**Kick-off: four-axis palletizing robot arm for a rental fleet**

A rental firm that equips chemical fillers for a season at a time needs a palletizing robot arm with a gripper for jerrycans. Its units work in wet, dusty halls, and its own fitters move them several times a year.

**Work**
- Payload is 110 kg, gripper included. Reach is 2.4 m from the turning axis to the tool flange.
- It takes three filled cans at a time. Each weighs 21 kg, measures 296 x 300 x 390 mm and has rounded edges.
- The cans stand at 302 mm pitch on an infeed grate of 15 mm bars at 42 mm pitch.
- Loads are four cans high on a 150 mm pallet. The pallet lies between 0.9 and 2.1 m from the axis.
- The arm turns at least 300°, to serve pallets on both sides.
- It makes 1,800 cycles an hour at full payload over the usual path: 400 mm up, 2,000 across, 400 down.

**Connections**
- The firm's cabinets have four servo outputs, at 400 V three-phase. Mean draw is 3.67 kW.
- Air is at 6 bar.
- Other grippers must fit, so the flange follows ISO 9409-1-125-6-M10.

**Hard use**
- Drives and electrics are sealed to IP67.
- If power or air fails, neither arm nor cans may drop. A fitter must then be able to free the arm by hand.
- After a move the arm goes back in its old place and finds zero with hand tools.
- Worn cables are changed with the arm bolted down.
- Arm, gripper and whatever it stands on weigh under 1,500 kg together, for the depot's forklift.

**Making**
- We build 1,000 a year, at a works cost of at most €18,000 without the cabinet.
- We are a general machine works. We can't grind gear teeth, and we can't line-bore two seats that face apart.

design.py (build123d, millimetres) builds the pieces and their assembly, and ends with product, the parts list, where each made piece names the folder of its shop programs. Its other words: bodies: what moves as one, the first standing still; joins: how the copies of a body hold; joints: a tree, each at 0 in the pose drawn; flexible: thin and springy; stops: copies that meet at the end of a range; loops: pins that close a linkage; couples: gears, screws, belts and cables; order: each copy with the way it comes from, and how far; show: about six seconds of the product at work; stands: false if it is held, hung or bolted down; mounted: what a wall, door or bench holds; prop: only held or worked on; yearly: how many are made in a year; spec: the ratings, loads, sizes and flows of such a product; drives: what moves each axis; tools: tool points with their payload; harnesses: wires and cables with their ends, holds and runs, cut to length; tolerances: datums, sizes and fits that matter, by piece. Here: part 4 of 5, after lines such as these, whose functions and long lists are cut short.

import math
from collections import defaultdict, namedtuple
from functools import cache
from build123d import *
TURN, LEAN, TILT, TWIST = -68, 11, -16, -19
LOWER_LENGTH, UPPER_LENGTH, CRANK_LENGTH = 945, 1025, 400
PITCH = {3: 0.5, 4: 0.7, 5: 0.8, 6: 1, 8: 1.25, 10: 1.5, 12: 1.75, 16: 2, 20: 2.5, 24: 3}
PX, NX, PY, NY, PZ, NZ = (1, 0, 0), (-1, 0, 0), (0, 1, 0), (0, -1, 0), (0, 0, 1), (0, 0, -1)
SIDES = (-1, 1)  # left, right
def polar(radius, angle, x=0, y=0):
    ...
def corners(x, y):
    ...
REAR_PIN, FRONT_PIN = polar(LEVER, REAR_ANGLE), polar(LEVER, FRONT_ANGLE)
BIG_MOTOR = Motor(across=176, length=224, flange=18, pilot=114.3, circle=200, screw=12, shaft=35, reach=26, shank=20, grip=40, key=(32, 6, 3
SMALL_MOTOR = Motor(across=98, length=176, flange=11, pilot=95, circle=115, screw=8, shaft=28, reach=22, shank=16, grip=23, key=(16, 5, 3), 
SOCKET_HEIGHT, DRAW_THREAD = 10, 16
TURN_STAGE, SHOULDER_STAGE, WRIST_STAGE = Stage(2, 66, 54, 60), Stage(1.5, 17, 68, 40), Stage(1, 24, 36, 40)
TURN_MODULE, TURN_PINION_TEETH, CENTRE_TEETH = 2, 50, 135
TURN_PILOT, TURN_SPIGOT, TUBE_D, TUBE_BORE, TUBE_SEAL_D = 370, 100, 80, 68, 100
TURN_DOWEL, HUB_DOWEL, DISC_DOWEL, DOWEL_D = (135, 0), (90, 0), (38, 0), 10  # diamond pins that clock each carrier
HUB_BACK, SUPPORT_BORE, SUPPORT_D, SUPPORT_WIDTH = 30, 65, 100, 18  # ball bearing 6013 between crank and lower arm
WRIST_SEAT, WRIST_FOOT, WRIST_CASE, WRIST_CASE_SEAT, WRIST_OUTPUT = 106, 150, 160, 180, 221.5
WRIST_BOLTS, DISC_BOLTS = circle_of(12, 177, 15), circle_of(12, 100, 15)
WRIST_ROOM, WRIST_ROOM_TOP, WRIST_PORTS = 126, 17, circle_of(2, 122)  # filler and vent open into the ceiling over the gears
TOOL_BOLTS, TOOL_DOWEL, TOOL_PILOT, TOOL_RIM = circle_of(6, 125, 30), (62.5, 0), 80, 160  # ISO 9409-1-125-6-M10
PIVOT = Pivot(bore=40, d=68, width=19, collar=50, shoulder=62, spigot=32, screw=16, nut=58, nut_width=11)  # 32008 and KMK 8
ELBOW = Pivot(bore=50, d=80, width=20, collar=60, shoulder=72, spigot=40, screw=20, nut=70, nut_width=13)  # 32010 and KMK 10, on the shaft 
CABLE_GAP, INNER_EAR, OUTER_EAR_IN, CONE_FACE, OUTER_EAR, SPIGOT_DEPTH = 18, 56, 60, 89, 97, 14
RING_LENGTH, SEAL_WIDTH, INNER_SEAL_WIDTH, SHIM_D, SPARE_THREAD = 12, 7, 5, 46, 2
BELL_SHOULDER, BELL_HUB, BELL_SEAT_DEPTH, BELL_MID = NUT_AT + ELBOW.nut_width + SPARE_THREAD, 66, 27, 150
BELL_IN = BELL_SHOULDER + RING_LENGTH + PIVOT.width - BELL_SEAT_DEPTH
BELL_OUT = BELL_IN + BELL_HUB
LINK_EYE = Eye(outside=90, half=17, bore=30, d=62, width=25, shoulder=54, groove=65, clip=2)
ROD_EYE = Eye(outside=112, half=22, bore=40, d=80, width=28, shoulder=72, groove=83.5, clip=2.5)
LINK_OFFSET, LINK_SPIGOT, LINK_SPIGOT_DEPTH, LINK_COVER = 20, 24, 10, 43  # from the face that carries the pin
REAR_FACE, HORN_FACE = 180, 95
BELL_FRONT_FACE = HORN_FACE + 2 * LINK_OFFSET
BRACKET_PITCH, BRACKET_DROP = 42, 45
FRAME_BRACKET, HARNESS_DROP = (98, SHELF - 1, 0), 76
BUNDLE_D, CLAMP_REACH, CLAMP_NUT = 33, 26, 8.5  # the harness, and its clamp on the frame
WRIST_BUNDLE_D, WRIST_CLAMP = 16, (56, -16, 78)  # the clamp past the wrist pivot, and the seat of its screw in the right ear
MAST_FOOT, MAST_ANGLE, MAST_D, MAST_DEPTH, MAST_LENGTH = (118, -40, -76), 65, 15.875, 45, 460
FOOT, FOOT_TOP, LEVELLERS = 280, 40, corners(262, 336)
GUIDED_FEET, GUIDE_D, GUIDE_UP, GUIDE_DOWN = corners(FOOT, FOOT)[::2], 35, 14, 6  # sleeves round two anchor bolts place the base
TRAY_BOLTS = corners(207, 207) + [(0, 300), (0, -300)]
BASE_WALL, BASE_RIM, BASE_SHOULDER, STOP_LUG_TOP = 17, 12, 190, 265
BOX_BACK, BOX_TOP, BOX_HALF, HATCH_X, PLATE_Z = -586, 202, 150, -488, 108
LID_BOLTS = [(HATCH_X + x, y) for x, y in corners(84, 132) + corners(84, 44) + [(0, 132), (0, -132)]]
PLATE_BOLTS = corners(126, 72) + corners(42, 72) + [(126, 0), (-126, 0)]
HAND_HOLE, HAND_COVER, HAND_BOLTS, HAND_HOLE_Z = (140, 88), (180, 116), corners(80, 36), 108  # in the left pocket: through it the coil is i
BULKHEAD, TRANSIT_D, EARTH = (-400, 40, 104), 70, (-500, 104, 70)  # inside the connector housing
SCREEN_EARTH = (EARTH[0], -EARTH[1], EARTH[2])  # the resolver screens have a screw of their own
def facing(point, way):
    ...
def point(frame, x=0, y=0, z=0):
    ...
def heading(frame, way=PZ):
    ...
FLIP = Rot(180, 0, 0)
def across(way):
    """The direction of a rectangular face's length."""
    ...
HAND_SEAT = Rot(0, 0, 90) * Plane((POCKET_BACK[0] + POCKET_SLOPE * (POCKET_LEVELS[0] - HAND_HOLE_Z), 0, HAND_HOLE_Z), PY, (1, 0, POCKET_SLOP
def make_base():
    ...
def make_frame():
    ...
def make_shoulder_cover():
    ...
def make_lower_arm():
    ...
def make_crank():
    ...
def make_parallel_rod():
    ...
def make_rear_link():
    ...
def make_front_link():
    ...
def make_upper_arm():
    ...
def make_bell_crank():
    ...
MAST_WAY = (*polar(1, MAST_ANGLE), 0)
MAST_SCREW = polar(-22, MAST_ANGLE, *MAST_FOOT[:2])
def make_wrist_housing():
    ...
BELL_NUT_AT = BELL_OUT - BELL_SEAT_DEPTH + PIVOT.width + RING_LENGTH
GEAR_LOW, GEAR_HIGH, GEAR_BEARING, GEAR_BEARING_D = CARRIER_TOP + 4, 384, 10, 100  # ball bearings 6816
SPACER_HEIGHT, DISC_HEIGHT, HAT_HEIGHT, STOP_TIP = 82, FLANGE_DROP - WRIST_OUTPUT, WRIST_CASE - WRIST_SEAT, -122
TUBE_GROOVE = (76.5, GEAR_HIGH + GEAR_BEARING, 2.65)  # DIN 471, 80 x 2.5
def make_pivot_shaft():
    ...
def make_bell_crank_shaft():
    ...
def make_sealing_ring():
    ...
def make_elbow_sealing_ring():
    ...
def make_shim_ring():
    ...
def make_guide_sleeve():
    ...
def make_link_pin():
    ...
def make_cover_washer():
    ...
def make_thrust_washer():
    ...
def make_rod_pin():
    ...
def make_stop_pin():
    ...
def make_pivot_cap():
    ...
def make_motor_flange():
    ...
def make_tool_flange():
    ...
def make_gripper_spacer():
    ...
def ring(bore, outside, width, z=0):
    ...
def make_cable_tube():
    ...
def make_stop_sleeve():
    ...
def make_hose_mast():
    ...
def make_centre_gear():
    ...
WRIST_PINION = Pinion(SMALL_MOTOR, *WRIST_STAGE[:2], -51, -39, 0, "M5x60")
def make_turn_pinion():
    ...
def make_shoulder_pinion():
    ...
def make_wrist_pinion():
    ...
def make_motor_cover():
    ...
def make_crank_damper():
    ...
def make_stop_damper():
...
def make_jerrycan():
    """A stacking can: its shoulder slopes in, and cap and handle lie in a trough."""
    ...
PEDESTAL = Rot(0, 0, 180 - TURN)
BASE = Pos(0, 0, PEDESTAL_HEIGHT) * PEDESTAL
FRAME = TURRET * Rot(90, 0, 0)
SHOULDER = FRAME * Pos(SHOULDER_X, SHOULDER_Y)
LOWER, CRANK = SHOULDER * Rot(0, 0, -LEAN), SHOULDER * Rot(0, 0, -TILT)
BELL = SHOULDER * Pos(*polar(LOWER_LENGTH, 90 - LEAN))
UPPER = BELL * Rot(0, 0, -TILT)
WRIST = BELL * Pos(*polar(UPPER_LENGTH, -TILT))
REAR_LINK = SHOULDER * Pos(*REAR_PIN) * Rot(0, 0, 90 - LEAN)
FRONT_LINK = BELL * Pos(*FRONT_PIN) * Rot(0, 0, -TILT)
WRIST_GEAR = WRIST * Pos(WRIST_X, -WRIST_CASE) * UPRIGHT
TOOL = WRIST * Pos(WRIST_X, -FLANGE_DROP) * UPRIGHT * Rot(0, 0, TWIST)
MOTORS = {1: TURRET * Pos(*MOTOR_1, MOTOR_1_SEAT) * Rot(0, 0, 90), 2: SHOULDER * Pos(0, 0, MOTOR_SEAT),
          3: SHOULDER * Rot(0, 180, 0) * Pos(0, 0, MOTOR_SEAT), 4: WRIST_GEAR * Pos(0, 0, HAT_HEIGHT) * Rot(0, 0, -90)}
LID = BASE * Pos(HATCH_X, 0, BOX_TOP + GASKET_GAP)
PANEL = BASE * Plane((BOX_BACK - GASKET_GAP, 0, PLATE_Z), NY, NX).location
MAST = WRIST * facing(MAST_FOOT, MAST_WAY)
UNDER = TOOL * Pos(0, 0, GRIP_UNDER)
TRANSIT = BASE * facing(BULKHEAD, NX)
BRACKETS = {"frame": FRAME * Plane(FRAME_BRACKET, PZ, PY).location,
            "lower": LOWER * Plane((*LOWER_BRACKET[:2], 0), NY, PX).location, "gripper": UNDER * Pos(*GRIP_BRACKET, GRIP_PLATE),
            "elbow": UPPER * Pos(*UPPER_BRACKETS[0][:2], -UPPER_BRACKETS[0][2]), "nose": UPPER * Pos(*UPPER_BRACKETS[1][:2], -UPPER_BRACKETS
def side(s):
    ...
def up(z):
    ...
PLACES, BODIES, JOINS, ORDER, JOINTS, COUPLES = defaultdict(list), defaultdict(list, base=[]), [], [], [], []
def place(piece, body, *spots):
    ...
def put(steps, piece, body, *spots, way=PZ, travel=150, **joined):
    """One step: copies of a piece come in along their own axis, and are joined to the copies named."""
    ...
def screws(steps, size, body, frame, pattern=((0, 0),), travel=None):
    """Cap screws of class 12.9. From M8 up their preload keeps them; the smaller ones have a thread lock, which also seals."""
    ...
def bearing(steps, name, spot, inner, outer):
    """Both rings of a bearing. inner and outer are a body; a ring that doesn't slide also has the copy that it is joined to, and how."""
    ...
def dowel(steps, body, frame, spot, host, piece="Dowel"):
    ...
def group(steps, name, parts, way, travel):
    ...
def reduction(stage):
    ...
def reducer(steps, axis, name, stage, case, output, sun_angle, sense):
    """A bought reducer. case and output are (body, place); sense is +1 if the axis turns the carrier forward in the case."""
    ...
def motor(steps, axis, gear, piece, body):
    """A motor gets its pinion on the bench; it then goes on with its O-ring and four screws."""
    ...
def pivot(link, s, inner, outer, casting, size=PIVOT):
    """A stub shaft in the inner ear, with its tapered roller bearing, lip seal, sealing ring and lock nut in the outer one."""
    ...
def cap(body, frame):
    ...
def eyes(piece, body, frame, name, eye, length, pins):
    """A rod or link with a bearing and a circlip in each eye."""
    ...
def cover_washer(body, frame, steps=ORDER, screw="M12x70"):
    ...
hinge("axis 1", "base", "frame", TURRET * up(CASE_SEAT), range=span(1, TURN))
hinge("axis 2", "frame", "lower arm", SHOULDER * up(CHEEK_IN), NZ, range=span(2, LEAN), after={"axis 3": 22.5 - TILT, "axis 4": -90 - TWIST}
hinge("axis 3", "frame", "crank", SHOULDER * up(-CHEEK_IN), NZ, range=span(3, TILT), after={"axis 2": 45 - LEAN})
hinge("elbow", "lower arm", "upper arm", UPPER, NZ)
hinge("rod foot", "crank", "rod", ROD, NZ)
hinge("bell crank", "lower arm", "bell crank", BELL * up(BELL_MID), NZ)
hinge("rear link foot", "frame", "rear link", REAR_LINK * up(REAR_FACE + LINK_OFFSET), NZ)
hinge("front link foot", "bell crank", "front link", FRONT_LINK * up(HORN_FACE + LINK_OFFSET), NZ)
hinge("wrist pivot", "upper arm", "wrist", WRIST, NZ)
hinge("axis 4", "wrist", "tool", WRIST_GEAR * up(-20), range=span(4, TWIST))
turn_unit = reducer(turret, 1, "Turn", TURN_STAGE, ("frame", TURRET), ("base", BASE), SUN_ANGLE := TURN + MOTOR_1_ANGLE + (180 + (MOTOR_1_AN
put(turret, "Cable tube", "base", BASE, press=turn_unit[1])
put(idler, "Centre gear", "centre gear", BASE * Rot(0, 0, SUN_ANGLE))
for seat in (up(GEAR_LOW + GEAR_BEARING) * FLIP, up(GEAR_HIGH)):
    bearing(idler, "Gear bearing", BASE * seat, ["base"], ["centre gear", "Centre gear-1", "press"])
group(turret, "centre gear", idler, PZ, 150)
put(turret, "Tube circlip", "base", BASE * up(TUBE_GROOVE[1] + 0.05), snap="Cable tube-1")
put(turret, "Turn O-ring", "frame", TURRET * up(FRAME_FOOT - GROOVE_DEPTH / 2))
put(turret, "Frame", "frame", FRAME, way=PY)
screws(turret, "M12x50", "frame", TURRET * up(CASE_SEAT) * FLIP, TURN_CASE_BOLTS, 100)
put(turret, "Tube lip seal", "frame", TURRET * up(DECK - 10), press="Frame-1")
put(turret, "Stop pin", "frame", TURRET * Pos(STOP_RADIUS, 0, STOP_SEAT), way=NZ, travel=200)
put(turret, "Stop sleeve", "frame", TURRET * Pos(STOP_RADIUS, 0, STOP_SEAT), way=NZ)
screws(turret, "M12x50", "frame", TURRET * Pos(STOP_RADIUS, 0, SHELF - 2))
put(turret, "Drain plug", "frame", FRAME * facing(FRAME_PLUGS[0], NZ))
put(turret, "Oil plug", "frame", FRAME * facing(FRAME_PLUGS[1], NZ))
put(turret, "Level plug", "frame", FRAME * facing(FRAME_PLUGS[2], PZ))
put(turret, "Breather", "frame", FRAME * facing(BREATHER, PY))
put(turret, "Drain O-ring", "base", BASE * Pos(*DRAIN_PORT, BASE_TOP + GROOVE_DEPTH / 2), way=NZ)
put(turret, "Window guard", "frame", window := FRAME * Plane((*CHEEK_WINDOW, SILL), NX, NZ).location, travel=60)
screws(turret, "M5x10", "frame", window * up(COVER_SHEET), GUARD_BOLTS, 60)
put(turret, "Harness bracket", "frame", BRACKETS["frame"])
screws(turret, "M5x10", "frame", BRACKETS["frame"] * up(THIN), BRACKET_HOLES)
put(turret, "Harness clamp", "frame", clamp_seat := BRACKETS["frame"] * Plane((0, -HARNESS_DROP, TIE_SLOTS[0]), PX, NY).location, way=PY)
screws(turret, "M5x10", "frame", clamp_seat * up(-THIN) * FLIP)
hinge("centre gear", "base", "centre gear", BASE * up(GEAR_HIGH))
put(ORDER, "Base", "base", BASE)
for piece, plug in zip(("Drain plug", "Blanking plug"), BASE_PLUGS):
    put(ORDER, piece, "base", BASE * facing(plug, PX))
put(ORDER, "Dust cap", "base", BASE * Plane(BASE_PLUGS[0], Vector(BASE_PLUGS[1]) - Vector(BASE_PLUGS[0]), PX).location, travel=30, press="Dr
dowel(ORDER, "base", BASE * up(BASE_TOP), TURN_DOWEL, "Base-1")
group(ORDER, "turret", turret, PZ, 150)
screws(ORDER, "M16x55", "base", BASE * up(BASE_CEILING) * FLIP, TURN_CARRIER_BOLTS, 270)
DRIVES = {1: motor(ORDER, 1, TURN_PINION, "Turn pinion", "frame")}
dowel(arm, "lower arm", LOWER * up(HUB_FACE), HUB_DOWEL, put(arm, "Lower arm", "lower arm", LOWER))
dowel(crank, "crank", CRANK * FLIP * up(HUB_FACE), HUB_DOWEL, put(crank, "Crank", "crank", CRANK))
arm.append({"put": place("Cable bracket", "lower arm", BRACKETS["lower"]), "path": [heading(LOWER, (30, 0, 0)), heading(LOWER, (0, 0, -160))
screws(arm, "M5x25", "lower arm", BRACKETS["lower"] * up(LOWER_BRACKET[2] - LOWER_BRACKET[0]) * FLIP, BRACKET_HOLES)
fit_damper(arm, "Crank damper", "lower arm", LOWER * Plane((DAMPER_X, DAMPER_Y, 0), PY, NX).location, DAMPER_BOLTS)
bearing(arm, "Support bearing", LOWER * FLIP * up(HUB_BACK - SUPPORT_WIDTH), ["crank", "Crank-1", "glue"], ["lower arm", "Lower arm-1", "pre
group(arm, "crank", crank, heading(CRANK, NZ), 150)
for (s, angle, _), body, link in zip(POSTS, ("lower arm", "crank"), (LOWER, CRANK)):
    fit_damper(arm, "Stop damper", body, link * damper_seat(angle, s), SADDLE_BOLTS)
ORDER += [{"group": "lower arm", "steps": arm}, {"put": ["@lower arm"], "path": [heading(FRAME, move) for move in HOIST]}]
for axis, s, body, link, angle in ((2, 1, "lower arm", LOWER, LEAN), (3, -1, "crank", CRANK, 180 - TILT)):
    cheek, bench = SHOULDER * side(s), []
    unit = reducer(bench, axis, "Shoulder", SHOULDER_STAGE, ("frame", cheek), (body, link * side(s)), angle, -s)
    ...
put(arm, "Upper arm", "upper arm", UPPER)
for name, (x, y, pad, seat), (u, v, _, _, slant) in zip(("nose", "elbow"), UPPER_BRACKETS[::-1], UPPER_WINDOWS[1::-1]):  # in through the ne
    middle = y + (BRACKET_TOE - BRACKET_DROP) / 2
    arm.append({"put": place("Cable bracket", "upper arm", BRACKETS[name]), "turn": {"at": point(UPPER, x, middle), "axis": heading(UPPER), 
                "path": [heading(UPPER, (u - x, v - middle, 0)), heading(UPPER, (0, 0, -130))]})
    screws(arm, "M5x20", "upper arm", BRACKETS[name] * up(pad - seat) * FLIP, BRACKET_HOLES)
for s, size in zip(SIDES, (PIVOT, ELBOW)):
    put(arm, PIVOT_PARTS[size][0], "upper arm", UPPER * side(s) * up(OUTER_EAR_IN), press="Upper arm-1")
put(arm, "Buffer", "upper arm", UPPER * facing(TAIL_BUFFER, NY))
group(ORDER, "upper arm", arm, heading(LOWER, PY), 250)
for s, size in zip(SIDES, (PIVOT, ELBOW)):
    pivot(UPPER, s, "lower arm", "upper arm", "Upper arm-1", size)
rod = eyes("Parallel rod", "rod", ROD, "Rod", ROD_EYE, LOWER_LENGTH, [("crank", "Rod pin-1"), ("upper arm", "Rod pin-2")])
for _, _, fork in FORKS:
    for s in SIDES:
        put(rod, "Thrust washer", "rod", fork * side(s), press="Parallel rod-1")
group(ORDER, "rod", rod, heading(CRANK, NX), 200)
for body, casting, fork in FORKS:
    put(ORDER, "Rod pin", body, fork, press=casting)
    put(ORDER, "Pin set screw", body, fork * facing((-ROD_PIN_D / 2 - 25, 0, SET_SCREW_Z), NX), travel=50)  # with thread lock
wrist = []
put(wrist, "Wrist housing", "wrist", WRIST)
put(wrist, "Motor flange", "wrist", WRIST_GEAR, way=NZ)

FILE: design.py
put(wrist, "Wrist O-ring", "wrist", WRIST_GEAR * up(-GROOVE_DEPTH / 2), way=NZ)
unit = reducer(wrist, 4, "Wrist", WRIST_STAGE, ("wrist", WRIST_GEAR), ("tool", WRIST_GEAR * Rot(0, 0, TWIST)), -90 - TWIST, 1)
screws(wrist, "M8x50", "wrist", WRIST_GEAR * up(WRIST_CASE - WRIST_CASE_SEAT) * FLIP, WRIST_BOLTS, 100)
put(wrist, "Drain plug", "tool", WRIST_GEAR * up(WRIST_DRAIN) * FLIP)
disc = []
dowel(disc, "tool", TOOL * up(DISC_HEIGHT), DISC_DOWEL, put(disc, "Tool flange", "tool", TOOL))
group(wrist, "tool flange", disc, NZ, 60)
screws(wrist, "M8x25", "tool", TOOL * up(18) * FLIP, DISC_BOLTS, 50)
DRIVES[4] = motor(wrist, 4, WRIST_PINION, "Wrist pinion", "wrist")
put(wrist, "Wrist oil plug", "wrist", *[WRIST_GEAR * Pos(x, y, HAT_HEIGHT) for x, y in WRIST_PORTS], travel=30)
COUPLES.append({"follows": "axis 4 rotor", "drive": "axis 4", "ratio": reduction(WRIST_STAGE), "between": [DRIVES[4][2], unit[2]], "planet": True})
for s in SIDES:
    put(wrist, "Inner lip seal", "wrist", WRIST * side(s) * up(OUTER_EAR_IN), press="Wrist housing-1")
put(wrist, "Wrist clamp", "wrist", wrist_clamp := WRIST * Pos(*WRIST_CLAMP[:2], OUTER_EAR_IN) * Rot(0, 0, 90) * FLIP, way=PX)
screws(wrist, "M5x25", "wrist", WRIST * Pos(*WRIST_CLAMP), travel=50)
put(wrist, "Hose mast", "wrist", MAST * up(-MAST_DEPTH))
put(wrist, "Mast set screw", "wrist", WRIST * facing((*MAST_SCREW, MAST_FOOT[2] - MAST_D / 2 - 6), NZ))  # with thread lock
group(ORDER, "wrist", wrist, heading(UPPER, PX), 200)
for s in SIDES:
    pivot(WRIST, s, "upper arm", "wrist", "Wrist housing-1")
    cap("wrist", WRIST * side(s) * up(OUTER_EAR))

# levelling linkage
LINK_PINS = [("wrist", WRIST * Pos(*FRONT_PIN, HORN_FACE)), ("bell crank", BELL * Pos(*FRONT_PIN, BELL_FRONT_FACE) * FLIP),
             ("frame", SHOULDER * Pos(*REAR_PIN, REAR_FACE)), ("bell crank", BELL * Pos(*REAR_PIN, REAR_FACE))]
ON_SHAFT, IN_BELL = ["lower arm"], ["bell crank", "Bell crank-1", "press"]
put(ORDER, "Link pin", *LINK_PINS[0])
linkage = eyes("Front link", "front link", FRONT_LINK * up(HORN_FACE + LINK_OFFSET), "Link", LINK_EYE, UPPER_LENGTH, [("bell crank", "Link pin-2"), ("wrist", "Link pin-1")])
put(linkage, "Link pin", *LINK_PINS[1], way=NZ)
put(linkage, "Bell crank", "bell crank", BELL)
cover_washer(*LINK_PINS[1], linkage)
bearing(linkage, "Pivot bearing", BELL * up(BELL_IN + BELL_SEAT_DEPTH) * FLIP, ON_SHAFT, IN_BELL)
put(linkage, "Outer lip seal", "bell crank", BELL * up(BELL_IN + SEAL_WIDTH) * FLIP, press="Bell crank-1")
put(linkage, "Sealing ring", "lower arm", BELL * up(BELL_SHOULDER + RING_LENGTH) * FLIP)
group(ORDER, "bell crank", linkage, heading(BELL), 150)
bearing(ORDER, "Pivot bearing", BELL * up(BELL_OUT - BELL_SEAT_DEPTH), ON_SHAFT, IN_BELL)
put(ORDER, "Outer lip seal", "bell crank", BELL * up(BELL_OUT - SEAL_WIDTH), press="Bell crank-1")
put(ORDER, "Sealing ring", "lower arm", BELL * up(BELL_NUT_AT - RING_LENGTH))
put(ORDER, "Lock nut", "lower arm", BELL * up(BELL_NUT_AT))
cap("bell crank", BELL * up(BELL_OUT))
cover_washer(*LINK_PINS[0], screw="M12x80")  # two diameters of thread in the aluminium horn
for pin in LINK_PINS[2:]:
    put(ORDER, "Link pin", *pin)
group(ORDER, "rear link", eyes("Rear link", "rear link", REAR_LINK * up(REAR_FACE + LINK_OFFSET), "Link", LINK_EYE, LOWER_LENGTH, [("frame", "Link pin-3"), ("bell crank", "Link pin-4")]), heading(BELL), 60)
for pin in LINK_PINS[2:]:
    cover_washer(*pin)

# the harness goes in with the base open below and at its side; gland and covers follow it
put(ORDER, "Cable gland", "base", TRANSIT, travel=220, press="Base-1")  # it is expanded in the hole once the cables are in it
put(ORDER, "Bottom plate", "base", tray := BASE * up(BASE_RIM) * FLIP, travel=30)
screws(ORDER, "M5x10", "base", tray * up(COVER_SHEET), TRAY_BOLTS, 30)
put(ORDER, "Hand hole cover", "base", BASE * HAND_SEAT, travel=100)
screws(ORDER, "M5x10", "base", BASE * HAND_SEAT * up(COVER_SHEET), HAND_BOLTS, 100)

# connector plate, boards and lid
panel, lid, BOARD_LEVEL, SQUEEZED = [], [], LID * up(THICK - STANDOFF), up(-(GASKET + GASKET_GAP) / 2)
put(panel, "Connector plate", "base", PANEL)
put(panel, "Power socket", "base", socket := PANEL * Pos(*POWER_SOCKET, THICK))
screws(panel, "M4x10", "base", socket * up(5), POWER_BOLTS, 40)
for piece, spot in zip(("Signal socket", "Tool socket", "Air inlet"), ROUND_SOCKETS):
    put(panel, piece, "base", PANEL * Pos(*spot, THICK))
put(panel, "Screen bracket", "base", screen_foot := PANEL * Pos(POWER_SOCKET[0], -SCREEN_DROP) * FLIP)

screws(panel, "M5x10", "base", screen_foot * up(THIN), SCREEN_BOLTS, 100)
put(panel, "Screen clamp", "base", screen_seat := screen_foot * Plane((0, 0, SCREEN_CLAMP_AT), PX, NY).location)
screws(panel, "M5x10", "base", screen_seat * up(-THIN) * FLIP, travel=70)
put(ORDER, "Plate gasket", "base", PANEL * SQUEEZED)
group(ORDER, "connector plate", panel, heading(PANEL), 100)
screws(ORDER, "M5x16", "base", PANEL * up(THICK), PLATE_BOLTS)
put(ORDER, "Earth screw", "base", *[BASE * Pos(*boss) * up(0.8) for boss in (EARTH, SCREEN_EARTH)])  # each on its ring terminal
put(lid, "Lid", "base", LID)
put(lid, "Standoff", "base", *[LID * Pos(x, y, THICK) * FLIP for x, y in STANDOFFS], way=NZ, press="Lid-1")  # clinched: the sheet flows into a groove under the head
put(lid, "Button cap", "base", *[LID * Pos(*BRAKE_AT) * Pos(x, y) for x, y in BUTTONS], snap="Lid-1")
put(lid, "Button guard", "base", guard := LID * Pos(*BUTTON_ROW, THICK))
screws(lid, "M5x16", "base", guard * up(BUTTON_GUARD), BUTTON_GUARD_BOLTS)
put(lid, "Measurement board", "base", BOARD_LEVEL * Pos(*MEASURE_AT) * FLIP)
put(lid, "Brake release board", "base", BOARD_LEVEL * Pos(*BRAKE_AT, -BOARD), way=NZ)
screws(lid, "M3x6", "base", BOARD_LEVEL * up(-BOARD) * Rot(0, 180, 0), BOARD_SCREWS, 50)
put(lid, "Backup battery", "base", BATTERY := BOARD_LEVEL * Pos(*BATTERY_AT) * FLIP)
screws(lid, "M3x6", "base", BATTERY * up(BATTERY_EAR), BATTERY_BOLTS, 50)
put(ORDER, "Lid gasket", "base", LID * SQUEEZED)
group(ORDER, "lid", lid, PZ, 80)
screws(ORDER, "M5x16", "base", LID * Pos(-HATCH_X, 0, THICK), LID_BOLTS)

# pedestal: fillet welds all round
stand = []
put(stand, "Floor plate", "base", PEDESTAL)
put(stand, "Column", "base", PEDESTAL * up(FLOOR_PLATE), weld="Floor plate-1")
for turn in range(45, 360, 90):
    gusset = put(stand, "Gusset", "base", PEDESTAL * Rot(0, 0, turn) * Pos(COLUMN_D / 2, GUSSET / 2, FLOOR_PLATE) * Rot(90, 0, 0), way=PX, weld="Column-1")
    JOINS += [[gusset, "Floor plate-1", "weld"], [gusset, "Top plate-1", "weld"]]
put(stand, "Top plate", "base", BASE * up(-FOOT_SEAT), weld="Column-1")
put(stand, "Guide sleeve", "base", *[BASE * Pos(x, y) for x, y in GUIDED_FEET])
group(ORDER, "pedestal", stand, NZ, 100)
for piece, pattern, z in (("Anchor washer", corners(FOOT, FOOT), FOOT_TOP), ("Anchor bolt", corners(FOOT, FOOT), FOOT_TOP + 4), ("Jacking bolt", LEVELLERS, 50.5)):
    for x, y in pattern:
        ORDER.append({"put": place(piece, "base", BASE * Pos(x, y, z)), "path": [[0, 0, 85], heading(BASE, (x, y, 0))]})

# gripper
hand = []
put(hand, "Gripper plate", "tool", UNDER)
put(hand, "Plate spar", "tool", *[UNDER * Pos(x, 0, GRIP_PLATE) for x in SPAR_XS])
screws(hand, "M5x25", "tool", UNDER * Rot(0, 180, 0), [(x, y) for x in SPAR_XS for _, y in SPAR_BOLTS])
put(hand, "Grommet", "tool", *[UNDER * Pos(x, y) for x, y in GROMMETS], snap="Gripper plate-1")
put(hand, "Loom clamp", "tool", *(loom_seats := [UNDER * Pos(x, y) * Rot(0, 0, 90 + slant) * FLIP for x, y, slant in LOOM_CLAMPS]))
screws(hand, "M5x20", "tool", UNDER * up(GRIP_PLATE), [(x, y) for x, y, _ in LOOM_CLAMPS], 50)
for number, s in enumerate(SIDES, 1):
    jaw, middle = f"jaw {number}", UNDER * Pos(s * JAW_X, 0)
    for k in SIDES:
        rail = middle * Pos(k * RAIL_SPREAD, RAIL_Y)
        hand.append({"put": place("Guide rail", "tool", rail), "from": NZ, "travel": 60})
        screws(hand, "M5x20", "tool", rail * up(-9) * FLIP, [(0, n * RAIL_PITCH) for n in (-1, 0, 1)], 40)
        put(hand, "Guide carriage", jaw, middle * Pos(k * RAIL_SPREAD, CARRIAGE_Y), way=PY)
    barrel = middle * Pos(0, CYLINDER_Y)
    hand.append({"put": place("Clamp cylinder", "tool", barrel) + place("Piston rod", jaw, barrel * ROD_AXIS), "from": NZ, "travel": 100})
    screws(hand, "M5x20", "tool", barrel * up(-8) * FLIP, CYLINDER_BOLTS, 110)
    put(hand, "Check valve", "tool", barrel * CLOSING_PORT, travel=30)
    head, lined = middle * Pos(0, JAW_Y, -RAIL_HEIGHT), []
    for k in SIDES:
        put(hand, "Jaw bracket", jaw, knee := head * Pos(k * RAIL_SPREAD, 0), way=NZ)
        screws(hand, "M5x16", jaw, knee * up(-KNEE_LEG) * Rot(0, 180, 0), KNEE_TOP_BOLTS, 80)
    put(lined, "Jaw", jaw, head * Plane((0, 0, 0), NX, PY).location)
    put(lined, "Jaw lining", jaw, head * Plane((0, 0, -LINING_DROP), PX, NY).location, glue=f"Jaw-{number}")
    put(lined, "Can keeper", jaw, UNDER * Plane((s * KEEPER_X, JAW_Y - PAD[2], -KEEPER_DROP), (s, 0, 0), (0, 0, -s)).location, glue=f"Jaw lining-{number}")
    group(hand, jaw, lined, heading(head, PY), 150)
    screws(hand, "M5x22", jaw, head * Plane((0, -KNEE_LEG, 0), PX, NY).location, [(k * RAIL_SPREAD + x, z) for k in SIDES for x, z in KNEE_BOLTS], 90)
    put(hand, "Rod nut", jaw, head * facing((0, JAW_PLATE, -ROD_DROP), PY))
    # with no cans in it, the jaw closes by SQUEEZE more
    JOINTS.append({"name": jaw, "type": "slide", "on": "tool", "moves": jaw, "at": point(barrel * ROD_AXIS), "axis": heading(TOOL, PY), "range": [0, OPENING]})
back = []
put(back, "Back wall", "tool", UNDER * Pos(0, WALL_Y))
put(back, "Wall rib", "tool", *[UNDER * Plane((x - RIB_SHEET / 2, WALL_Y - WALL_SHEET, 0), NY, PX).location for x in RIB_XS], way=PX)
put(back, "Wall screw", "tool", *[UNDER * Pos(0, WALL_Y) * facing(mouth, PY) for mouth in WALL_CUTS[0].mouths], travel=25)
put(back, "Grip pad", "tool", *[UNDER * Plane((k * CAN_PITCH, WALL_Y, -PAD_DROP), PX, PY).location for k in (-1, 0, 1)], glue="Back wall-1")
group(hand, "back wall", back, NZ, 60)
screws(hand, "M6x65", "tool", UNDER * up(GRIP_PLATE + SPAR[1]), [(x, y) for x, y in RIB_HEAD_BOLTS if x in SPAR_XS])
screws(hand, "M6x25", "tool", UNDER * up(GRIP_PLATE), [(x, y) for x, y in RIB_HEAD_BOLTS if x not in SPAR_XS])
screws(hand, "M6x50", "tool", UNDER * up(GRIP_PLATE + SPAR[1]), SPAR_END_BOLTS)
put(hand, "Valve block", "tool", VALVES := UNDER * Pos(*VALVE_AT, GRIP_PLATE))
screws(hand, "M5x20", "tool", VALVES * up(8), VALVE_BOLTS, 60)
put(hand, "Harness bracket", "tool", BRACKETS["gripper"])
screws(hand, "M5x14", "tool", BRACKETS["gripper"] * up(THIN), BRACKET_HOLES)
spacer = []
put(spacer, "Gripper spacer", "tool", TOOL)
dowel(spacer, "tool", TOOL * up(-SPACER_HEIGHT) * FLIP, TOOL_DOWEL, "Gripper spacer-1")
group(hand, "spacer", spacer, PZ, 60)
dowel(hand, "tool", TOOL, TOOL_DOWEL, "Gripper spacer-1", "Tool dowel")
group(ORDER, "gripper", hand, NZ, 60)
screws(ORDER, "M10x110", "tool", UNDER * FLIP, TOOL_BOLTS)
for k in (1, 0, -1):
    ORDER.append({"put": place("Jerrycan", "tool", UNDER * Pos(k * CAN_PITCH, WALL_Y + PAD[2] + CAN[1] / 2, WALL_SHEET - WALL_HEIGHT)),
                  "path": [heading(TOOL, (0, KEEPER[2] + 5, 0)), heading(TOOL, (-1300, 0, 0))],
                  "aside": {copy: heading(TOOL, (0, OPENING, 0)) for copy in BODIES["jaw 1"] + BODIES["jaw 2"]}})  # with the jaws open

COUPLES += [{"follows": "centre gear", "drive": "axis 1 crankshaft 1", "ratio": -TURN_STAGE.planet / TURN_STAGE.sun, "between": ["Centre gear-1", turn_unit[2]]},
            {"follows": "axis 1 rotor", "drive": "axis 1", "ratio": reduction(TURN_STAGE) * CENTRE_TEETH / TURN_PINION_TEETH, "between": [DRIVES[1][2], "Centre gear-1"], "planet": True}]


# ---------------------------------------------------------------- wiring: inside the castings
# Rails, all from the controller's cabinet, which fuses them, and whose stop circuit takes away the drives and RELEASE:
#   drives   4 x 400 V three-phase, 17 A and 43 A peak (axis 4: 3.5 and 11 A)   power socket, one screened cable to each motor
#   earth    power socket; a core to each motor, and a lead of its own to the base
#   RELEASE  24 V, 3.4 A     signal socket, measurement board J5; a diode, a 2 A fuse, a 33 V clamp and J1 to J4 for each brake
#   +24V     24 V, 3.6 A     signal socket, J5; feeds the board, its four resolver exciters and, over J6, the brake buttons
#   gripper  24 V, 0.3 A     tool socket, tool cable, valve block, which reports pressure and both jaw switches over IO-Link; air at 6 bar from the air inlet
#   battery  14.4 V, 0.1 A   J7, a 0.25 A fuse; in a power cut it runs the board, which counts turns until the arm stands and then stores them
# Resolver, thermistor and brake of each motor share one screened cable from J1 to J4, whose drain wires go over J8 to the base.
# The screens of the motor cables end in the metal plugs at the motors, and in the screen clamp behind the power socket.
AXES, BRAKE_AMPS = (1, 2, 3, 4), {1: 0.95, 2: 0.95, 3: 0.95, 4: 0.55}
CONTROL_NETS = ["+24V", "RS485_A", "PTC0", "RELEASE", "GND", "RS485_B", "PTC4", "GND"]
BUTTON_NETS = ["+24V", *[f"BRAKE{n}" for n in AXES], "GND"]
COLOURS = ["white", "brown", "green", "yellow", "grey", "pink", "blue", "red", "black", "violet"]
PAIRED_PINS = [pin for k in range(1, 6) for pin in (k, k + 6)]  # DIN 47100 twists its colours two by two: each lead lies with its own return
PHASES = [("U", "brown"), ("V", "black"), ("W", "grey"), ("PE", "green-yellow")]
TIE_HEIGHT, AIR_TUBE = sum(TIE_SLOTS) / 2, {"kind": "blue PU hose 6x4", "d": 6}


def feedback_nets(n):
    """Pins 1 to 5 and the braid's drain wire; then the return of each, and the foils' drain wire."""
    return [f"EXC{n}", f"SIN{n}", f"COS{n}", f"PTC{n - 1}", f"COIL{n}", "SCREEN", "GND", f"SIN{n}_LO", f"COS{n}_LO", f"PTC{n}", "GND", "SCREEN"]


def end(copy, by, frame, at, out, **more):
    return {"on": copy, "by": by, "at": point(frame, *at), "out": heading(frame, out), "row": heading(frame, across(out)), **more}


def hold(frame, at, along, **more):
    return {"at": point(frame, *at), "along": heading(frame, along), **more}


def way(frame, *points):
    return [point(frame, *spot) for spot in points]


def covered(cover, *via):
    return {"via": list(via), "cover": cover}


def motor_plug(n, s):
    size, housing = (SMALL_MOTOR, "Wrist motor housing-1") if n == 4 else (BIG_MOTOR, f"Motor housing-{n}")
    angled = {"exit": heading(FRAME, (0, -0.96, 0.28))} if n == 1 else {}
    return end(housing, "M17 12" if s > 0 else "M17 4" if n == 4 else "M23 4", MOTORS[n], (s * size.pitch / 2, -size.across / 2 - SOCKET_HEIGHT, size.sockets), NY, keyed="power and signal inserts", **angled)


def motor_cables(n):
    amps = 3.5 if n == 4 else 17
    return [{"kind": f"4x{0.75 if n == 4 else 4} screened robot cable 600 V", "d": 7 if n == 4 else 11.9, "from": "power", "to": f"power {n}",
             "cores": [[net if net == "PE" else f"{net}{n}", str(4 * n - 3 + k), str(k + 1), colour, amps * (net != "PE")] for k, (net, colour) in enumerate(PHASES)]},
            {"kind": "12x0.25 screened twisted-pair robot cable: five pairs, each in its own foil, and the drain wires of foils and braid", "d": 7.3, "from": f"board {n}", "to": f"feedback {n}",
             "cores": [*[[feedback_nets(n)[k - 1], str(k), str(k), colour, BRAKE_AMPS[n] if k % 6 == 5 else 0.05] for k, colour in zip(PAIRED_PINS, COLOURS)],
                       *[["SCREEN", str(k), str(k), "bare drain", 0] for k in (6, 12)]]}]


def leads(name, first, second, route, nets, size):
    return {"name": name, "ends": {"a": first, "b": second}, "runs": [covered("twisted", "a", *route, "b")],
            "wires": [[net, f"a.{k}", f"b.{k}", f"{size} {colour}", amps] for k, (net, colour, amps) in enumerate(nets, 1)]}


def jaw_loom(jaw, feeds, trunk, tails):
    """Both air tubes and the switch lead of a jaw: their lengths from the valve block to the grommet, their way together, and their lengths from its end."""
    s, cylinder, check = SIDES[jaw - 1], f"Clamp cylinder-{jaw}", f"Check valve-{jaw}"
    barrel, lines = UNDER * Pos(s * JAW_X, CYLINDER_Y), ("opening", "closing", "switch")
    holds = {"grommet": hold(UNDER, (*GROMMETS[jaw - 1], GRIP_PLATE / 2), NZ, by=f"Grommet-{jaw}"), "fork": hold(UNDER, (*GROMMETS[jaw - 1], -27), NZ),
             **{f"clamp {k}": hold(seat, (0, 0, LOOM_DROP), PY, by=f"Loom clamp-{k}") for k, seat in enumerate(loom_seats, 1)}}
    return [{"name": f"Jaw {jaw} loom", "after": "Tool dowel-1",
             "ends": {**{f"{line} feed": end("Valve block-1", "fitting", VALVES, (x, s * VALVE_PITCH, VALVE_TOP + FITTING), PZ) for line, x in zip(lines, VALVE_PORTS)},
                      "switch feed": end("Valve block-1", "M8 3", VALVES, (-VALVE_HALF - FITTING, *SWITCH_SOCKETS[jaw - 1]), NX, keyed="jaw number on each lead"),
                      "opening": end(cylinder, "fitting", barrel * OPENING_PORT, (0, 0, TEE), PZ), "closing": end(check, "fitting", barrel * CLOSING_PORT, (0, 0, CHECK_VALVE), PZ),
                      "switch": end(cylinder, "lead", barrel, SWITCH_AT, NY)},
             "holds": {name: holds[name] for name in trunk[::2]},
             "runs": [*[[f"{line} feed", *run, "grommet"] for line, run in zip(lines, feeds)], covered("sleeve", *trunk), *[[trunk[-1], *run, line] for line, run in zip(lines, tails)]],
             "cables": [*[{**AIR_TUBE, "from": f"{line} feed", "to": line} for line in lines[:2]],
                        {"kind": "3x0.14 sensor cable", "d": 2.9, "from": "switch feed", "to": "switch",
                         "cores": [["TOOL_24V", "1", "1", "brown", 0.02], ["TOOL_0V", "2", "2", "blue", 0.02], [f"JAW{jaw}", "3", "3", "black", 0.01]]}]},
            {"name": f"Jaw {jaw} pilot tube", "after": check, "runs": [["tee", 2 * (CAP_AT - PILOT_REACH) + 2, "pilot"]], "cables": [{**AIR_TUBE, "from": "tee", "to": "pilot"}],
             "ends": {"tee": end(cylinder, "fitting", barrel * OPENING_PORT * PILOT_BRANCH, (0, 0, PILOT_REACH), PZ),
                      "pilot": end(check, "fitting", barrel * CLOSING_PORT * PILOT_BRANCH, (0, 0, PILOT_REACH), PZ)}}]


# In the base the harness lies in a coil round axis 1, which winds and unwinds as the frame turns; it would twist 100 degrees a metre at the most
COIL = [(-230, -50, 60), (-60, -175, 40), (90, -135, 45), (115, 10, 55), (70, 165, 65), (-70, 190, 70), (-140, 70, 90), (-12, 5, 220), (0, 0, 400)]
WITH_GRIPPER = {"after": "Screw M10x110-1"}
BESIDE_MAST = lambda height: (*polar(height, MAST_ANGLE, *polar(13.5, MAST_ANGLE - 90, *MAST_FOOT[:2])), MAST_FOOT[2])
ARM_HARNESS = {
    "name": "Manipulator", "after": "@rear link",
    "ends": {"power": end("Power socket-1", "ferrule", PANEL, (*POWER_SOCKET, THICK - 18), NZ, pitch=4.6),
             "tool": end("Tool socket-1", "solder", PANEL, (*ROUND_SOCKETS[1], THICK - 14), NZ, pitch=2.5),
             "air": end("Air inlet-1", "fitting", PANEL, (*ROUND_SOCKETS[2], THICK - 14), NZ),
             **{f"board {n}": {"board": "Measurement board-1", "ref": f"J{n}", "keyed": "axis number on each lead"} for n in AXES},
             **{f"power {n}": motor_plug(n, -1) for n in AXES}, **{f"feedback {n}": motor_plug(n, 1) for n in AXES},
             "valves": end("Valve block-1", "M12 4", VALVES, (-VALVE_HALF - FITTING, *VALVE_INLETS[0]), NX, **WITH_GRIPPER),
             "valve air": end("Valve block-1", "fitting", VALVES, (-VALVE_HALF - FITTING, *VALVE_INLETS[1]), NX, **WITH_GRIPPER)},
    "holds": {"screens": hold(screen_seat, (0, 0, SCREEN_DROP), PY, by="Screen clamp-1", after="@connector plate"),
              "base": hold(TRANSIT, (0, 0, -10), NZ, by="Cable gland-1", after="Cable gland-1"),
              "frame": hold(clamp_seat, (0, 0, CLAMP_REACH), PY, by="Harness clamp-1"),
              "lower arm": hold(BRACKETS["lower"], (0, 14 - BRACKET_DROP, TIE_HEIGHT), NX, tie="Cable bracket-1"),
              "elbow": hold(BRACKETS["elbow"], (0, 14 - BRACKET_DROP, TIE_HEIGHT), PX, tie="Cable bracket-3"),
              "nose": hold(BRACKETS["nose"], (0, 14 - BRACKET_DROP, TIE_HEIGHT), PX, tie="Cable bracket-2"),
              "fork 2": hold(FRAME, (170, 480, 385), (0.8, 0, 0.6)), "fork 3": hold(FRAME, (170, 480, -385), (0.8, 0, -0.6)),
              "fork 1": hold(FRAME, (12, 540, -74), (0.05, 0.25, -0.97)),
              "wrist": hold(wrist_clamp, (0, 0, OUTER_EAR_IN), PY, by="Wrist clamp-1"),
              "mast foot": hold(WRIST, BESIDE_MAST(120), MAST_WAY, tie="Hose mast-1"),
              "mast neck": hold(WRIST, BESIDE_MAST(330), MAST_WAY, tie="Hose mast-1"),
              "mast top": hold(WRIST, BESIDE_MAST(MAST_LENGTH - MAST_DEPTH - 4), (0.36, 0.48, 0.8), tie="Hose mast-1"),
              "gripper": hold(BRACKETS["gripper"], (0, 12 - HARNESS_DROP, TIE_HEIGHT), PX, tie="Harness bracket-2", **WITH_GRIPPER)},
    "runs": [["power", 60, "screens", 122, "base"], ["tool", 250, "base"], ["air", 245, "base"], *[[f"board {n}", length, "base"] for n, length in zip(AXES, (180, 192, 212, 238))],
             covered("sleeve", "base", 1680, *way(BASE, *COIL), "frame"),
             covered("white sleeve", "frame", 118, "fork 1"), covered("white sleeve", "fork 1", 384, *way(FRAME, (42, 522, -200)), "fork 3"),
             covered("white sleeve", "frame", 500, *way(FRAME, (2, 515, 60), (2, 515, 190)), "fork 2"),
             *[covered("white sleeve", f"fork {n}", length, f"{plug} {n}")
               for n, lengths in ((1, (106, 135)), (2, (144, 175)), (3, (170, 155))) for plug, length in zip(("power", "feedback"), lengths)],
             ["frame", 962, *way(FRAME, (12, 505, 3), (62, 534, 14), (135, 548, 24), (200, 613, 24)), *way(LOWER, (0, 0, 24), (25, 150, 24), (28, 350, 28)), "lower arm"],
             covered("sleeve", "lower arm", 696, *way(LOWER, (22, 750, 10), (0, 900, 0)), *way(UPPER, (70, 62, 0)), "elbow"),
             covered("ties", "elbow", 480, *way(UPPER, (500, 42, -5)), "nose"),
             covered("sleeve", "nose", 368, *way(UPPER, (900, 12, 0)), "wrist"), ["wrist", 55, "power 4"], ["wrist", 55, "feedback 4"],
             ["wrist", 185, *way(WRIST, (104, 2, -22), (140, 14, -56)), "mast foot"], covered("white sleeve", "mast foot", 210, "mast neck"), covered("sleeve", "mast neck", 88, "mast top"),
             covered("conduit 13", "mast top", 1220, *way(WRIST, (355, 375, 0), (410, 350, 90), (410, 285, 150), (360, 200, 195), (230, 0, 240), (215, -200, 170)), "gripper"),
             ["gripper", 116, "valves"], ["gripper", 156, "valve air"]],
    "cables": [*[cable for n in AXES for cable in motor_cables(n)],
               {"kind": "4x0.34 robot cable", "d": 5.2, "from": "tool", "to": "valves",
                "cores": [["TOOL_24V", "1", "1", "brown", 0.3], ["TOOL_0V", "3", "3", "blue", 0.3], ["IO_LINK", "4", "4", "black", 0.05]]},
               {**AIR_TUBE, "from": "air", "to": "valve air"}]}
ON_BOARD = lambda ref: {"board": "Measurement board-1", "ref": ref}
HARNESSES = [
    ARM_HARNESS,
    {**leads("Control lead", ON_BOARD("J5"), end("Signal socket-1", "solder", PANEL, (*ROUND_SOCKETS[0], THICK - 14), NZ, pitch=1.8), [135],
             zip(CONTROL_NETS, COLOURS, (3.6, 0.05, 0.01, 3.4, 1.8, 0.05, 0.01, 1.8)), "AWG20"), "after": "Earth screw-1"},
    {"name": "Earth lead", "after": "@connector plate", "runs": [["socket", 80, "base"]], "wires": [["PE", "socket.1", "base.1", "4 mm2 green-yellow"]],
     "ends": {"socket": end("Power socket-1", "ferrule", PANEL, (POWER_SOCKET[0] - 37, -13, THICK - 18), NZ), "base": {**end("Earth screw-1", "ring M5", BASE, EARTH, NX), "row": PZ}}},
    {**leads("Button lead", ON_BOARD("J6"), {"board": "Brake release board-1", "ref": "J1"}, [135], zip(BUTTON_NETS, COLOURS, (3.4, *BRAKE_AMPS.values(), 0.01)), "AWG20"),
     "after": "Backup battery-1"},
    {**leads("Battery lead", ON_BOARD("J7"), end("Backup battery-1", "lead", BATTERY, (26, 0, BATTERY_HEIGHT), PZ, pitch=2), [82], [("BATTERY", "red", 0.01), ("GND", "black", 0.01)], "AWG24"),
     "after": "Backup battery-1"},
    {"name": "Screen lead", "after": "Earth screw-1", "runs": [["board", 210, "base"]], "wires": [["SCREEN", "board.1", "base.1", "0.75 mm2 black"]],
     "ends": {"board": ON_BOARD("J8"), "base": {**end("Earth screw-2", "ring M5", BASE, SCREEN_EARTH, NX), "row": PZ}}},
    *jaw_loom(1, [[175], [175], [200, *way(UNDER, (310, -85, 60), (365, -112, 75))]],
              ["grommet", 185, "clamp 1", 199, "clamp 2", 150, "clamp 3"], [[89], [210], [140, *way(UNDER, (-165, -55, -48))]]),
    *jaw_loom(2, [[175], [175], [205, *way(UNDER, (310, 42, 60), (365, 70, 75))]],
              ["grommet", 34, "fork"], [[206, *way(UNDER, (380, -10, -66))], [100], [206, *way(UNDER, (345, -20, -42), (300, -52, -48))]])]


def copies(piece, shape):
    return [spot * shape for spot in PLACES[piece]]


def thread(male, d, start, end, pitch=None, x=0, y=0):
    return {"male": male, "d": d, "pitch": pitch or PITCH[d], "from": [x, y, start], "to": [x, y, end]}


def tapped(d, pattern, z, depth):
    return [thread(False, d, z, z + depth, x=x, y=y) for x, y in pattern]


def draw_thread(size):
    return tapped(size.draw, [(0, 0)], size.grip - size.reach, DRAW_THREAD)

def h7_bores(*bores, zone):
    """Fitted bores (x, y, z, diameter), and the zone in which the axis of each lies."""
    return [{"at": at, "d": d, "size": "H7", "position": zone} for *at, d in bores]


def in_line(*bores, zone=0.03):
    return {"general": "ISO 2768-mK", "features": h7_bores(*bores, zone=zone)}


if __name__ == "__main__":
    assembly = Compound(children=[
        *copies("Base", make_base()),  # Base
        *copies("Frame", make_frame()),  # Frame
        *copies("Shoulder cover", make_shoulder_cover()),  # Shoulder cover
        *copies("Lower arm", make_lower_arm()),  # Lower arm
        *copies("Crank", make_crank()),  # Crank
        *copies("Parallel rod", make_parallel_rod()),  # Parallel rod
        *copies("Upper arm", make_upper_arm()),  # Upper arm
        *copies("Bell crank", make_bell_crank()),  # Bell crank
        *copies("Rear link", make_rear_link()),  # Rear link
        *copies("Front link", make_front_link()),  # Front link
        *copies("Wrist housing", make_wrist_housing()),  # Wrist housing
        *copies("Motor cover", make_motor_cover()),  # Motor cover
        *copies("Motor flange", make_motor_flange()),  # Motor flange
        *copies("Pivot cap", make_pivot_cap()),  # Pivot cap
        *copies("Tool flange", make_tool_flange()),  # Tool flange
        *copies("Pivot shaft", make_pivot_shaft()),  # Pivot shaft
        *copies("Bell crank shaft", make_bell_crank_shaft()),  # Bell crank shaft
        *copies("Link pin", make_link_pin()),  # Link pin
        *copies("Rod pin", make_rod_pin()),  # Rod pin
        *copies("Sealing ring", make_sealing_ring()),  # Sealing ring
        *copies("Elbow sealing ring", make_elbow_sealing_ring()),  # Elbow sealing ring
        *copies("Shim ring", make_shim_ring()),  # Shim ring
        *copies("Guide sleeve", make_guide_sleeve()),  # Guide sleeve
        *copies("Cover washer", make_cover_washer()),  # Cover washer
        *copies("Thrust washer", make_thrust_washer()),  # Thrust washer
        *copies("Stop pin", make_stop_pin()),  # Stop pin
        *copies("Stop sleeve", make_stop_sleeve()),  # Stop sleeve
        *copies("Crank damper", make_crank_damper()),  # Crank damper
        *copies("Stop damper", make_stop_damper()),  # Stop damper
        *copies("Cable tube", make_cable_tube()),  # Cable tube
        *copies("Centre gear", make_centre_gear()),  # Centre gear
        *copies("Turn pinion", make_turn_pinion()),  # Turn pinion
        *copies("Shoulder pinion", make_shoulder_pinion()),  # Shoulder pinion
        *copies("Wrist pinion", make_wrist_pinion()),  # Wrist pinion
        *copies("Lid", make_lid()),  # Lid
        *copies("Button guard", make_button_guard()),  # Button guard
        *copies("Window guard", make_window_guard()),  # Window guard
        *copies("Bottom plate", make_bottom_plate()),  # Bottom plate
        *copies("Hand hole cover", make_hand_hole_cover()),  # Hand hole cover
        *copies("Connector plate", make_connector_plate()),  # Connector plate
        *copies("Lid gasket", make_lid_gasket()),  # Lid gasket
        *copies("Plate gasket", make_plate_gasket()),  # Plate gasket
        *copies("Cable bracket", make_cable_bracket()),  # Cable bracket
        *copies("Screen bracket", make_screen_bracket()),  # Screen bracket
        *copies("Harness bracket", make_harness_bracket()),  # Harness bracket
        *copies("Measurement board", make_measurement_board()),  # Measurement board
        *copies("Brake release board", make_brake_board()),  # Brake release board
        *copies("Hose mast", make_hose_mast()),  # Hose mast
        *copies("Top plate", make_top_plate()),  # Top plate
        *copies("Floor plate", make_floor_plate()),  # Floor plate
        *copies("Column", make_column()),  # Column
        *copies("Gusset", make_gusset()),  # Gusset
        *copies("Gripper spacer", make_gripper_spacer()),  # Gripper spacer
        *copies("Gripper plate", make_gripper_plate()),  # Gripper plate
        *copies("Plate spar", make_plate_spar()),  # Plate spar
        *copies("Jaw", make_jaw()),  # Jaw
        *copies("Jaw bracket", make_jaw_bracket()),  # Jaw bracket
        *copies("Can keeper", make_can_keeper()),  # Can keeper
        *copies("Jaw lining", make_jaw_lining()),  # Jaw lining
        *copies("Back wall", make_back_wall()),  # Back wall
        *copies("Wall rib", make_wall_rib()),  # Wall rib
        *copies("Grip pad", make_grip_pad()),  # Grip pad
        *copies("Motor housing", motor_housing(BIG_MOTOR)),  # Motor housing
        *copies("Motor stator", motor_part(BIG_MOTOR, 0)),  # Motor stator
        *copies("Motor rotor", motor_rotor(BIG_MOTOR)),  # Motor rotor
        *copies("Motor brake", motor_part(BIG_MOTOR, 1)),  # Motor brake
        *copies("Motor resolver", motor_part(BIG_MOTOR, 2)),  # Motor resolver
        *copies("Wrist motor housing", motor_housing(SMALL_MOTOR)),  # Wrist motor housing
        *copies("Wrist motor stator", motor_part(SMALL_MOTOR, 0)),  # Wrist motor stator
        *copies("Wrist motor rotor", motor_rotor(SMALL_MOTOR)),  # Wrist motor rotor
        *copies("Wrist motor brake", motor_part(SMALL_MOTOR, 1)),  # Wrist motor brake
        *copies("Wrist motor resolver", motor_part(SMALL_MOTOR, 2)),  # Wrist motor resolver
        *copies("Turn reducer case", make_turn_case()),  # Turn reducer case
        *copies("Turn reducer carrier", make_turn_carrier()),  # Turn reducer carrier
        *copies("Turn reducer crankshaft", crankshaft(*TURN_CRANK, 326, 340)),  # Turn reducer crankshaft
        *copies("Shoulder reducer case", make_shoulder_case()),  # Shoulder reducer case
        *copies("Shoulder reducer carrier", make_shoulder_carrier()),  # Shoulder reducer carrier
        *copies("Shoulder reducer crankshaft", crankshaft(*SHOULDER_CRANK, 187, 202)),  # Shoulder reducer crankshaft
        *copies("Wrist reducer case", make_wrist_case()),  # Wrist reducer case
        *copies("Wrist reducer carrier", make_wrist_carrier()),  # Wrist reducer carrier
        *copies("Wrist reducer crankshaft", crankshaft(*WRIST_CRANK, 4, 14)),  # Wrist reducer crankshaft
        *copies("Pivot bearing inner ring", race(*PIVOT[:3], False, cone=4)),  # Pivot bearing inner ring
        *copies("Pivot bearing outer ring", race(*PIVOT[:3], True, cone=4)),  # Pivot bearing outer ring
        *copies("Elbow bearing inner ring", race(*ELBOW[:3], False, cone=4)),  # Elbow bearing inner ring
        *copies("Elbow bearing outer ring", race(*ELBOW[:3], True, cone=4)),  # Elbow bearing outer ring
        *copies("Link bearing inner ring", race(*LINK_EYE[2:5], False)),  # Link bearing inner ring
        *copies("Link bearing outer ring", race(*LINK_EYE[2:5], True)),  # Link bearing outer ring
        *copies("Rod bearing inner ring", race(*ROD_EYE[2:5], False)),  # Rod bearing inner ring
        *copies("Rod bearing outer ring", race(*ROD_EYE[2:5], True)),  # Rod bearing outer ring
        *copies("Support bearing inner ring", race(SUPPORT_BORE, SUPPORT_D, SUPPORT_WIDTH, False)),  # Support bearing inner ring
        *copies("Support bearing outer ring", race(SUPPORT_BORE, SUPPORT_D, SUPPORT_WIDTH, True)),  # Support bearing outer ring
        *copies("Gear bearing inner ring", race(TUBE_D, GEAR_BEARING_D, GEAR_BEARING, False)),  # Gear bearing inner ring
        *copies("Gear bearing outer ring", race(TUBE_D, GEAR_BEARING_D, GEAR_BEARING, True)),  # Gear bearing outer ring
        *copies("Inner lip seal", lip_seal(PIVOT.collar, PIVOT.shoulder, INNER_SEAL_WIDTH)),  # Inner lip seal
        *copies("Outer lip seal", lip_seal(PIVOT.collar, PIVOT.d, SEAL_WIDTH)),  # Outer lip seal
        *copies("Elbow inner lip seal", lip_seal(ELBOW.collar, ELBOW.shoulder, INNER_SEAL_WIDTH)),  # Elbow inner lip seal
        *copies("Elbow outer lip seal", lip_seal(ELBOW.collar, ELBOW.d, SEAL_WIDTH)),  # Elbow outer lip seal
        *copies("Tube lip seal", lip_seal(TUBE_D, TUBE_SEAL_D, 10)),  # Tube lip seal
        *copies("Turn O-ring", o_ring(TURN_RING)),  # Turn O-ring
        *copies("Shoulder O-ring", o_ring(COVER_RING)),  # Shoulder O-ring
        *copies("Carrier O-ring", o_ring(CARRIER_RING)),  # Carrier O-ring
        *copies("Wrist O-ring", o_ring(WRIST_RING)),  # Wrist O-ring
        *copies("Drain O-ring", o_ring(DRAIN_RING)),  # Drain O-ring
        *copies("Motor O-ring", o_ring(motor_ring(BIG_MOTOR))),  # Motor O-ring
        *copies("Wrist motor O-ring", o_ring(motor_ring(SMALL_MOTOR))),  # Wrist motor O-ring
        *copies("Link circlip", circlip(55, LINK_EYE.groove, LINK_EYE.clip)),  # Link circlip
        *copies("Rod circlip", circlip(72, ROD_EYE.groove, ROD_EYE.clip)),  # Rod circlip
        *copies("Tube circlip", circlip(TUBE_GROOVE[0], 88, 2.5)),  # Tube circlip
        *copies("Lock nut", lock_nut(PIVOT)),  # Lock nut
        *copies("Elbow lock nut", lock_nut(ELBOW)),  # Elbow lock nut
        *copies("Oil plug", make_oil_plug()),  # Oil plug
        *copies("Level plug", make_oil_plug()),  # Level plug
        *copies("Breather", make_breather()),  # Breather
        *copies("Drain plug", make_oil_plug()),  # Drain plug
        *copies("Blanking plug", make_oil_plug()),  # Blanking plug
        *copies("Dust cap", make_dust_cap()),  # Dust cap
        *copies("Wrist oil plug", cap_screw(5, 8)),  # Wrist oil plug
        *copies("Buffer", make_buffer()),  # Buffer
        *copies("Damper bush", make_damper_bush()),  # Damper bush
        *copies("Cable gland", make_cable_transit()),  # Cable gland
        *copies("Harness clamp", band_clamp(BUNDLE_D, CLAMP_REACH)),  # Harness clamp
        *copies("Screen clamp", band_clamp(SCREENS_D, SCREEN_DROP)),  # Screen clamp
        *copies("Wrist clamp", band_clamp(WRIST_BUNDLE_D, OUTER_EAR_IN)),  # Wrist clamp
        *copies("Loom clamp", band_clamp(LOOM_D, LOOM_DROP)),  # Loom clamp
        *copies("Grommet", make_grommet()),  # Grommet
        *copies("Check valve", make_check_valve()),  # Check valve
        *copies("Power socket", make_power_socket()),  # Power socket
        *copies("Signal socket", round_socket(SOCKET_THREADS[0], 23, 19)),  # Signal socket
        *copies("Tool socket", round_socket(SOCKET_THREADS[1], 12, 9)),  # Tool socket
        *copies("Air inlet", round_socket(SOCKET_THREADS[2], 15, 6, -14)),  # Air inlet
        *copies("Backup battery", make_battery()),  # Backup battery
        *copies("Button cap", make_button_cap()),  # Button cap
        *copies("Standoff", make_standoff()),  # Standoff
        *copies("Earth screw", cap_screw(5, 10)),  # Earth screw
        *copies("Guide rail", make_rail()),  # Guide rail
        *copies("Guide carriage", make_carriage()),  # Guide carriage
        *copies("Clamp cylinder", make_cylinder()),  # Clamp cylinder
        *copies("Piston rod", make_piston()),  # Piston rod
        *copies("Valve block", make_valve_block()),  # Valve block
        *copies("Jerrycan", make_jerrycan()),  # Jerrycan
        *copies("Anchor bolt", hex_bolt(24, 80)),  # Anchor bolt
        *copies("Anchor washer", ring(25, 44, 4)),  # Anchor washer
        *copies("Jacking bolt", hex_bolt(16, 50)),  # Jacking bolt
        *copies("Wall screw", sunk_screw(5, 16, SUNK_HEAD)),  # Wall screw
        *copies("Rod nut", make_rod_nut()),  # Rod nut
        *copies("Pin set screw", set_screw(8, 25)),  # Pin set screw
        *copies("Mast set screw", set_screw(6, 6)),  # Mast set screw
        *copies("Tool dowel", make_diamond_pin()),  # Tool dowel
        *copies("Dowel", make_diamond_pin()),  # Dowel
        *copies("Motor key", parallel_key(BIG_MOTOR)),  # Motor key
        *copies("Wrist motor key", parallel_key(SMALL_MOTOR)),  # Wrist motor key
        *copies("Screw M3x6 with thread lock", cap_screw(3, 6)),  # Screw M3x6 with thread lock
        *copies("Screw M4x10 with thread lock", cap_screw(4, 10)),  # Screw M4x10 with thread lock
        *copies("Screw M5x10 with thread lock", cap_screw(5, 10)),  # Screw M5x10 with thread lock
        *copies("Screw M5x14 with thread lock", cap_screw(5, 14)),  # Screw M5x14 with thread lock
        *copies("Screw M5x16 with thread lock", cap_screw(5, 16)),  # Screw M5x16 with thread lock
        *copies("Screw M5x20 with thread lock", cap_screw(5, 20)),  # Screw M5x20 with thread lock
        *copies("Screw M5x22 with thread lock", cap_screw(5, 22)),  # Screw M5x22 with thread lock
        *copies("Screw M5x25 with thread lock", cap_screw(5, 25)),  # Screw M5x25 with thread lock
        *copies("Screw M5x60 with thread lock", cap_screw(5, 60)),  # Screw M5x60 with thread lock
        *copies("Screw M6x25 with thread lock", cap_screw(6, 25)),  # Screw M6x25 with thread lock
        *copies("Screw M6x50 with thread lock", cap_screw(6, 50)),  # Screw M6x50 with thread lock
        *copies("Screw M6x65 with thread lock", cap_screw(6, 65)),  # Screw M6x65 with thread lock
        *copies("Screw M6x90 with thread lock", cap_screw(6, 90)),  # Screw M6x90 with thread lock
        *copies("Screw M6x100 with thread lock", cap_screw(6, 100)),  # Screw M6x100 with thread lock
        *copies("Screw M8x25", cap_screw(8, 25)),  # Screw M8x25
        *copies("Screw M8x50", cap_screw(8, 50)),  # Screw M8x50
        *copies("Screw M10x110", cap_screw(10, 110)),  # Screw M10x110
        *copies("Screw M12x35", cap_screw(12, 35)),  # Screw M12x35
        *copies("Screw M12x50", cap_screw(12, 50)),  # Screw M12x50
        *copies("Screw M12x60", cap_screw(12, 60)),  # Screw M12x60
        *copies("Screw M12x70", cap_screw(12, 70)),  # Screw M12x70
        *copies("Screw M12x80", cap_screw(12, 80)),  # Screw M12x80
        *copies("Screw M16x55", cap_screw(16, 55)),  # Screw M16x55
        *copies("Screw M16x70", cap_screw(16, 70)),  # Screw M16x70
        *copies("Screw M16x120", cap_screw(16, 120)),  # Screw M16x120
        *copies("Screw M20x160", cap_screw(20, 160)),  # Screw M20x160
    ])

WHITE, DARK = "#e9e7dc paint", "#23262d paint"
PAINTED_OVER = ("Screw M12x35", "Screw M12x50", "Screw M12x60", "Screw M12x70", "Screw M12x80", "Screw M16x70", "Screw M8x50")
# Motors and reducers are a robot maker's variants, with bored, keyed and sealed shafts and hole patterns made to order
BIG_SERVO = "AC servo motor 400 V 5.5 kW, 38 N m, 95 N m peak, to 3,500 rpm, with resolver, thermistor and 24 V holding brake 48 N m"
SMALL_SERVO = "AC servo motor 400 V 1.5 kW, 5 N m, 15 N m peak, to 4,500 rpm, with resolver, thermistor and 24 V holding brake 8 N m"
TURN_REDUCER = "hollow two-stage cycloidal reducer, 440 across, 3,130 N m, 7,840 N m peak (RV-320C class), with angular-contact main bearings and lip seal"
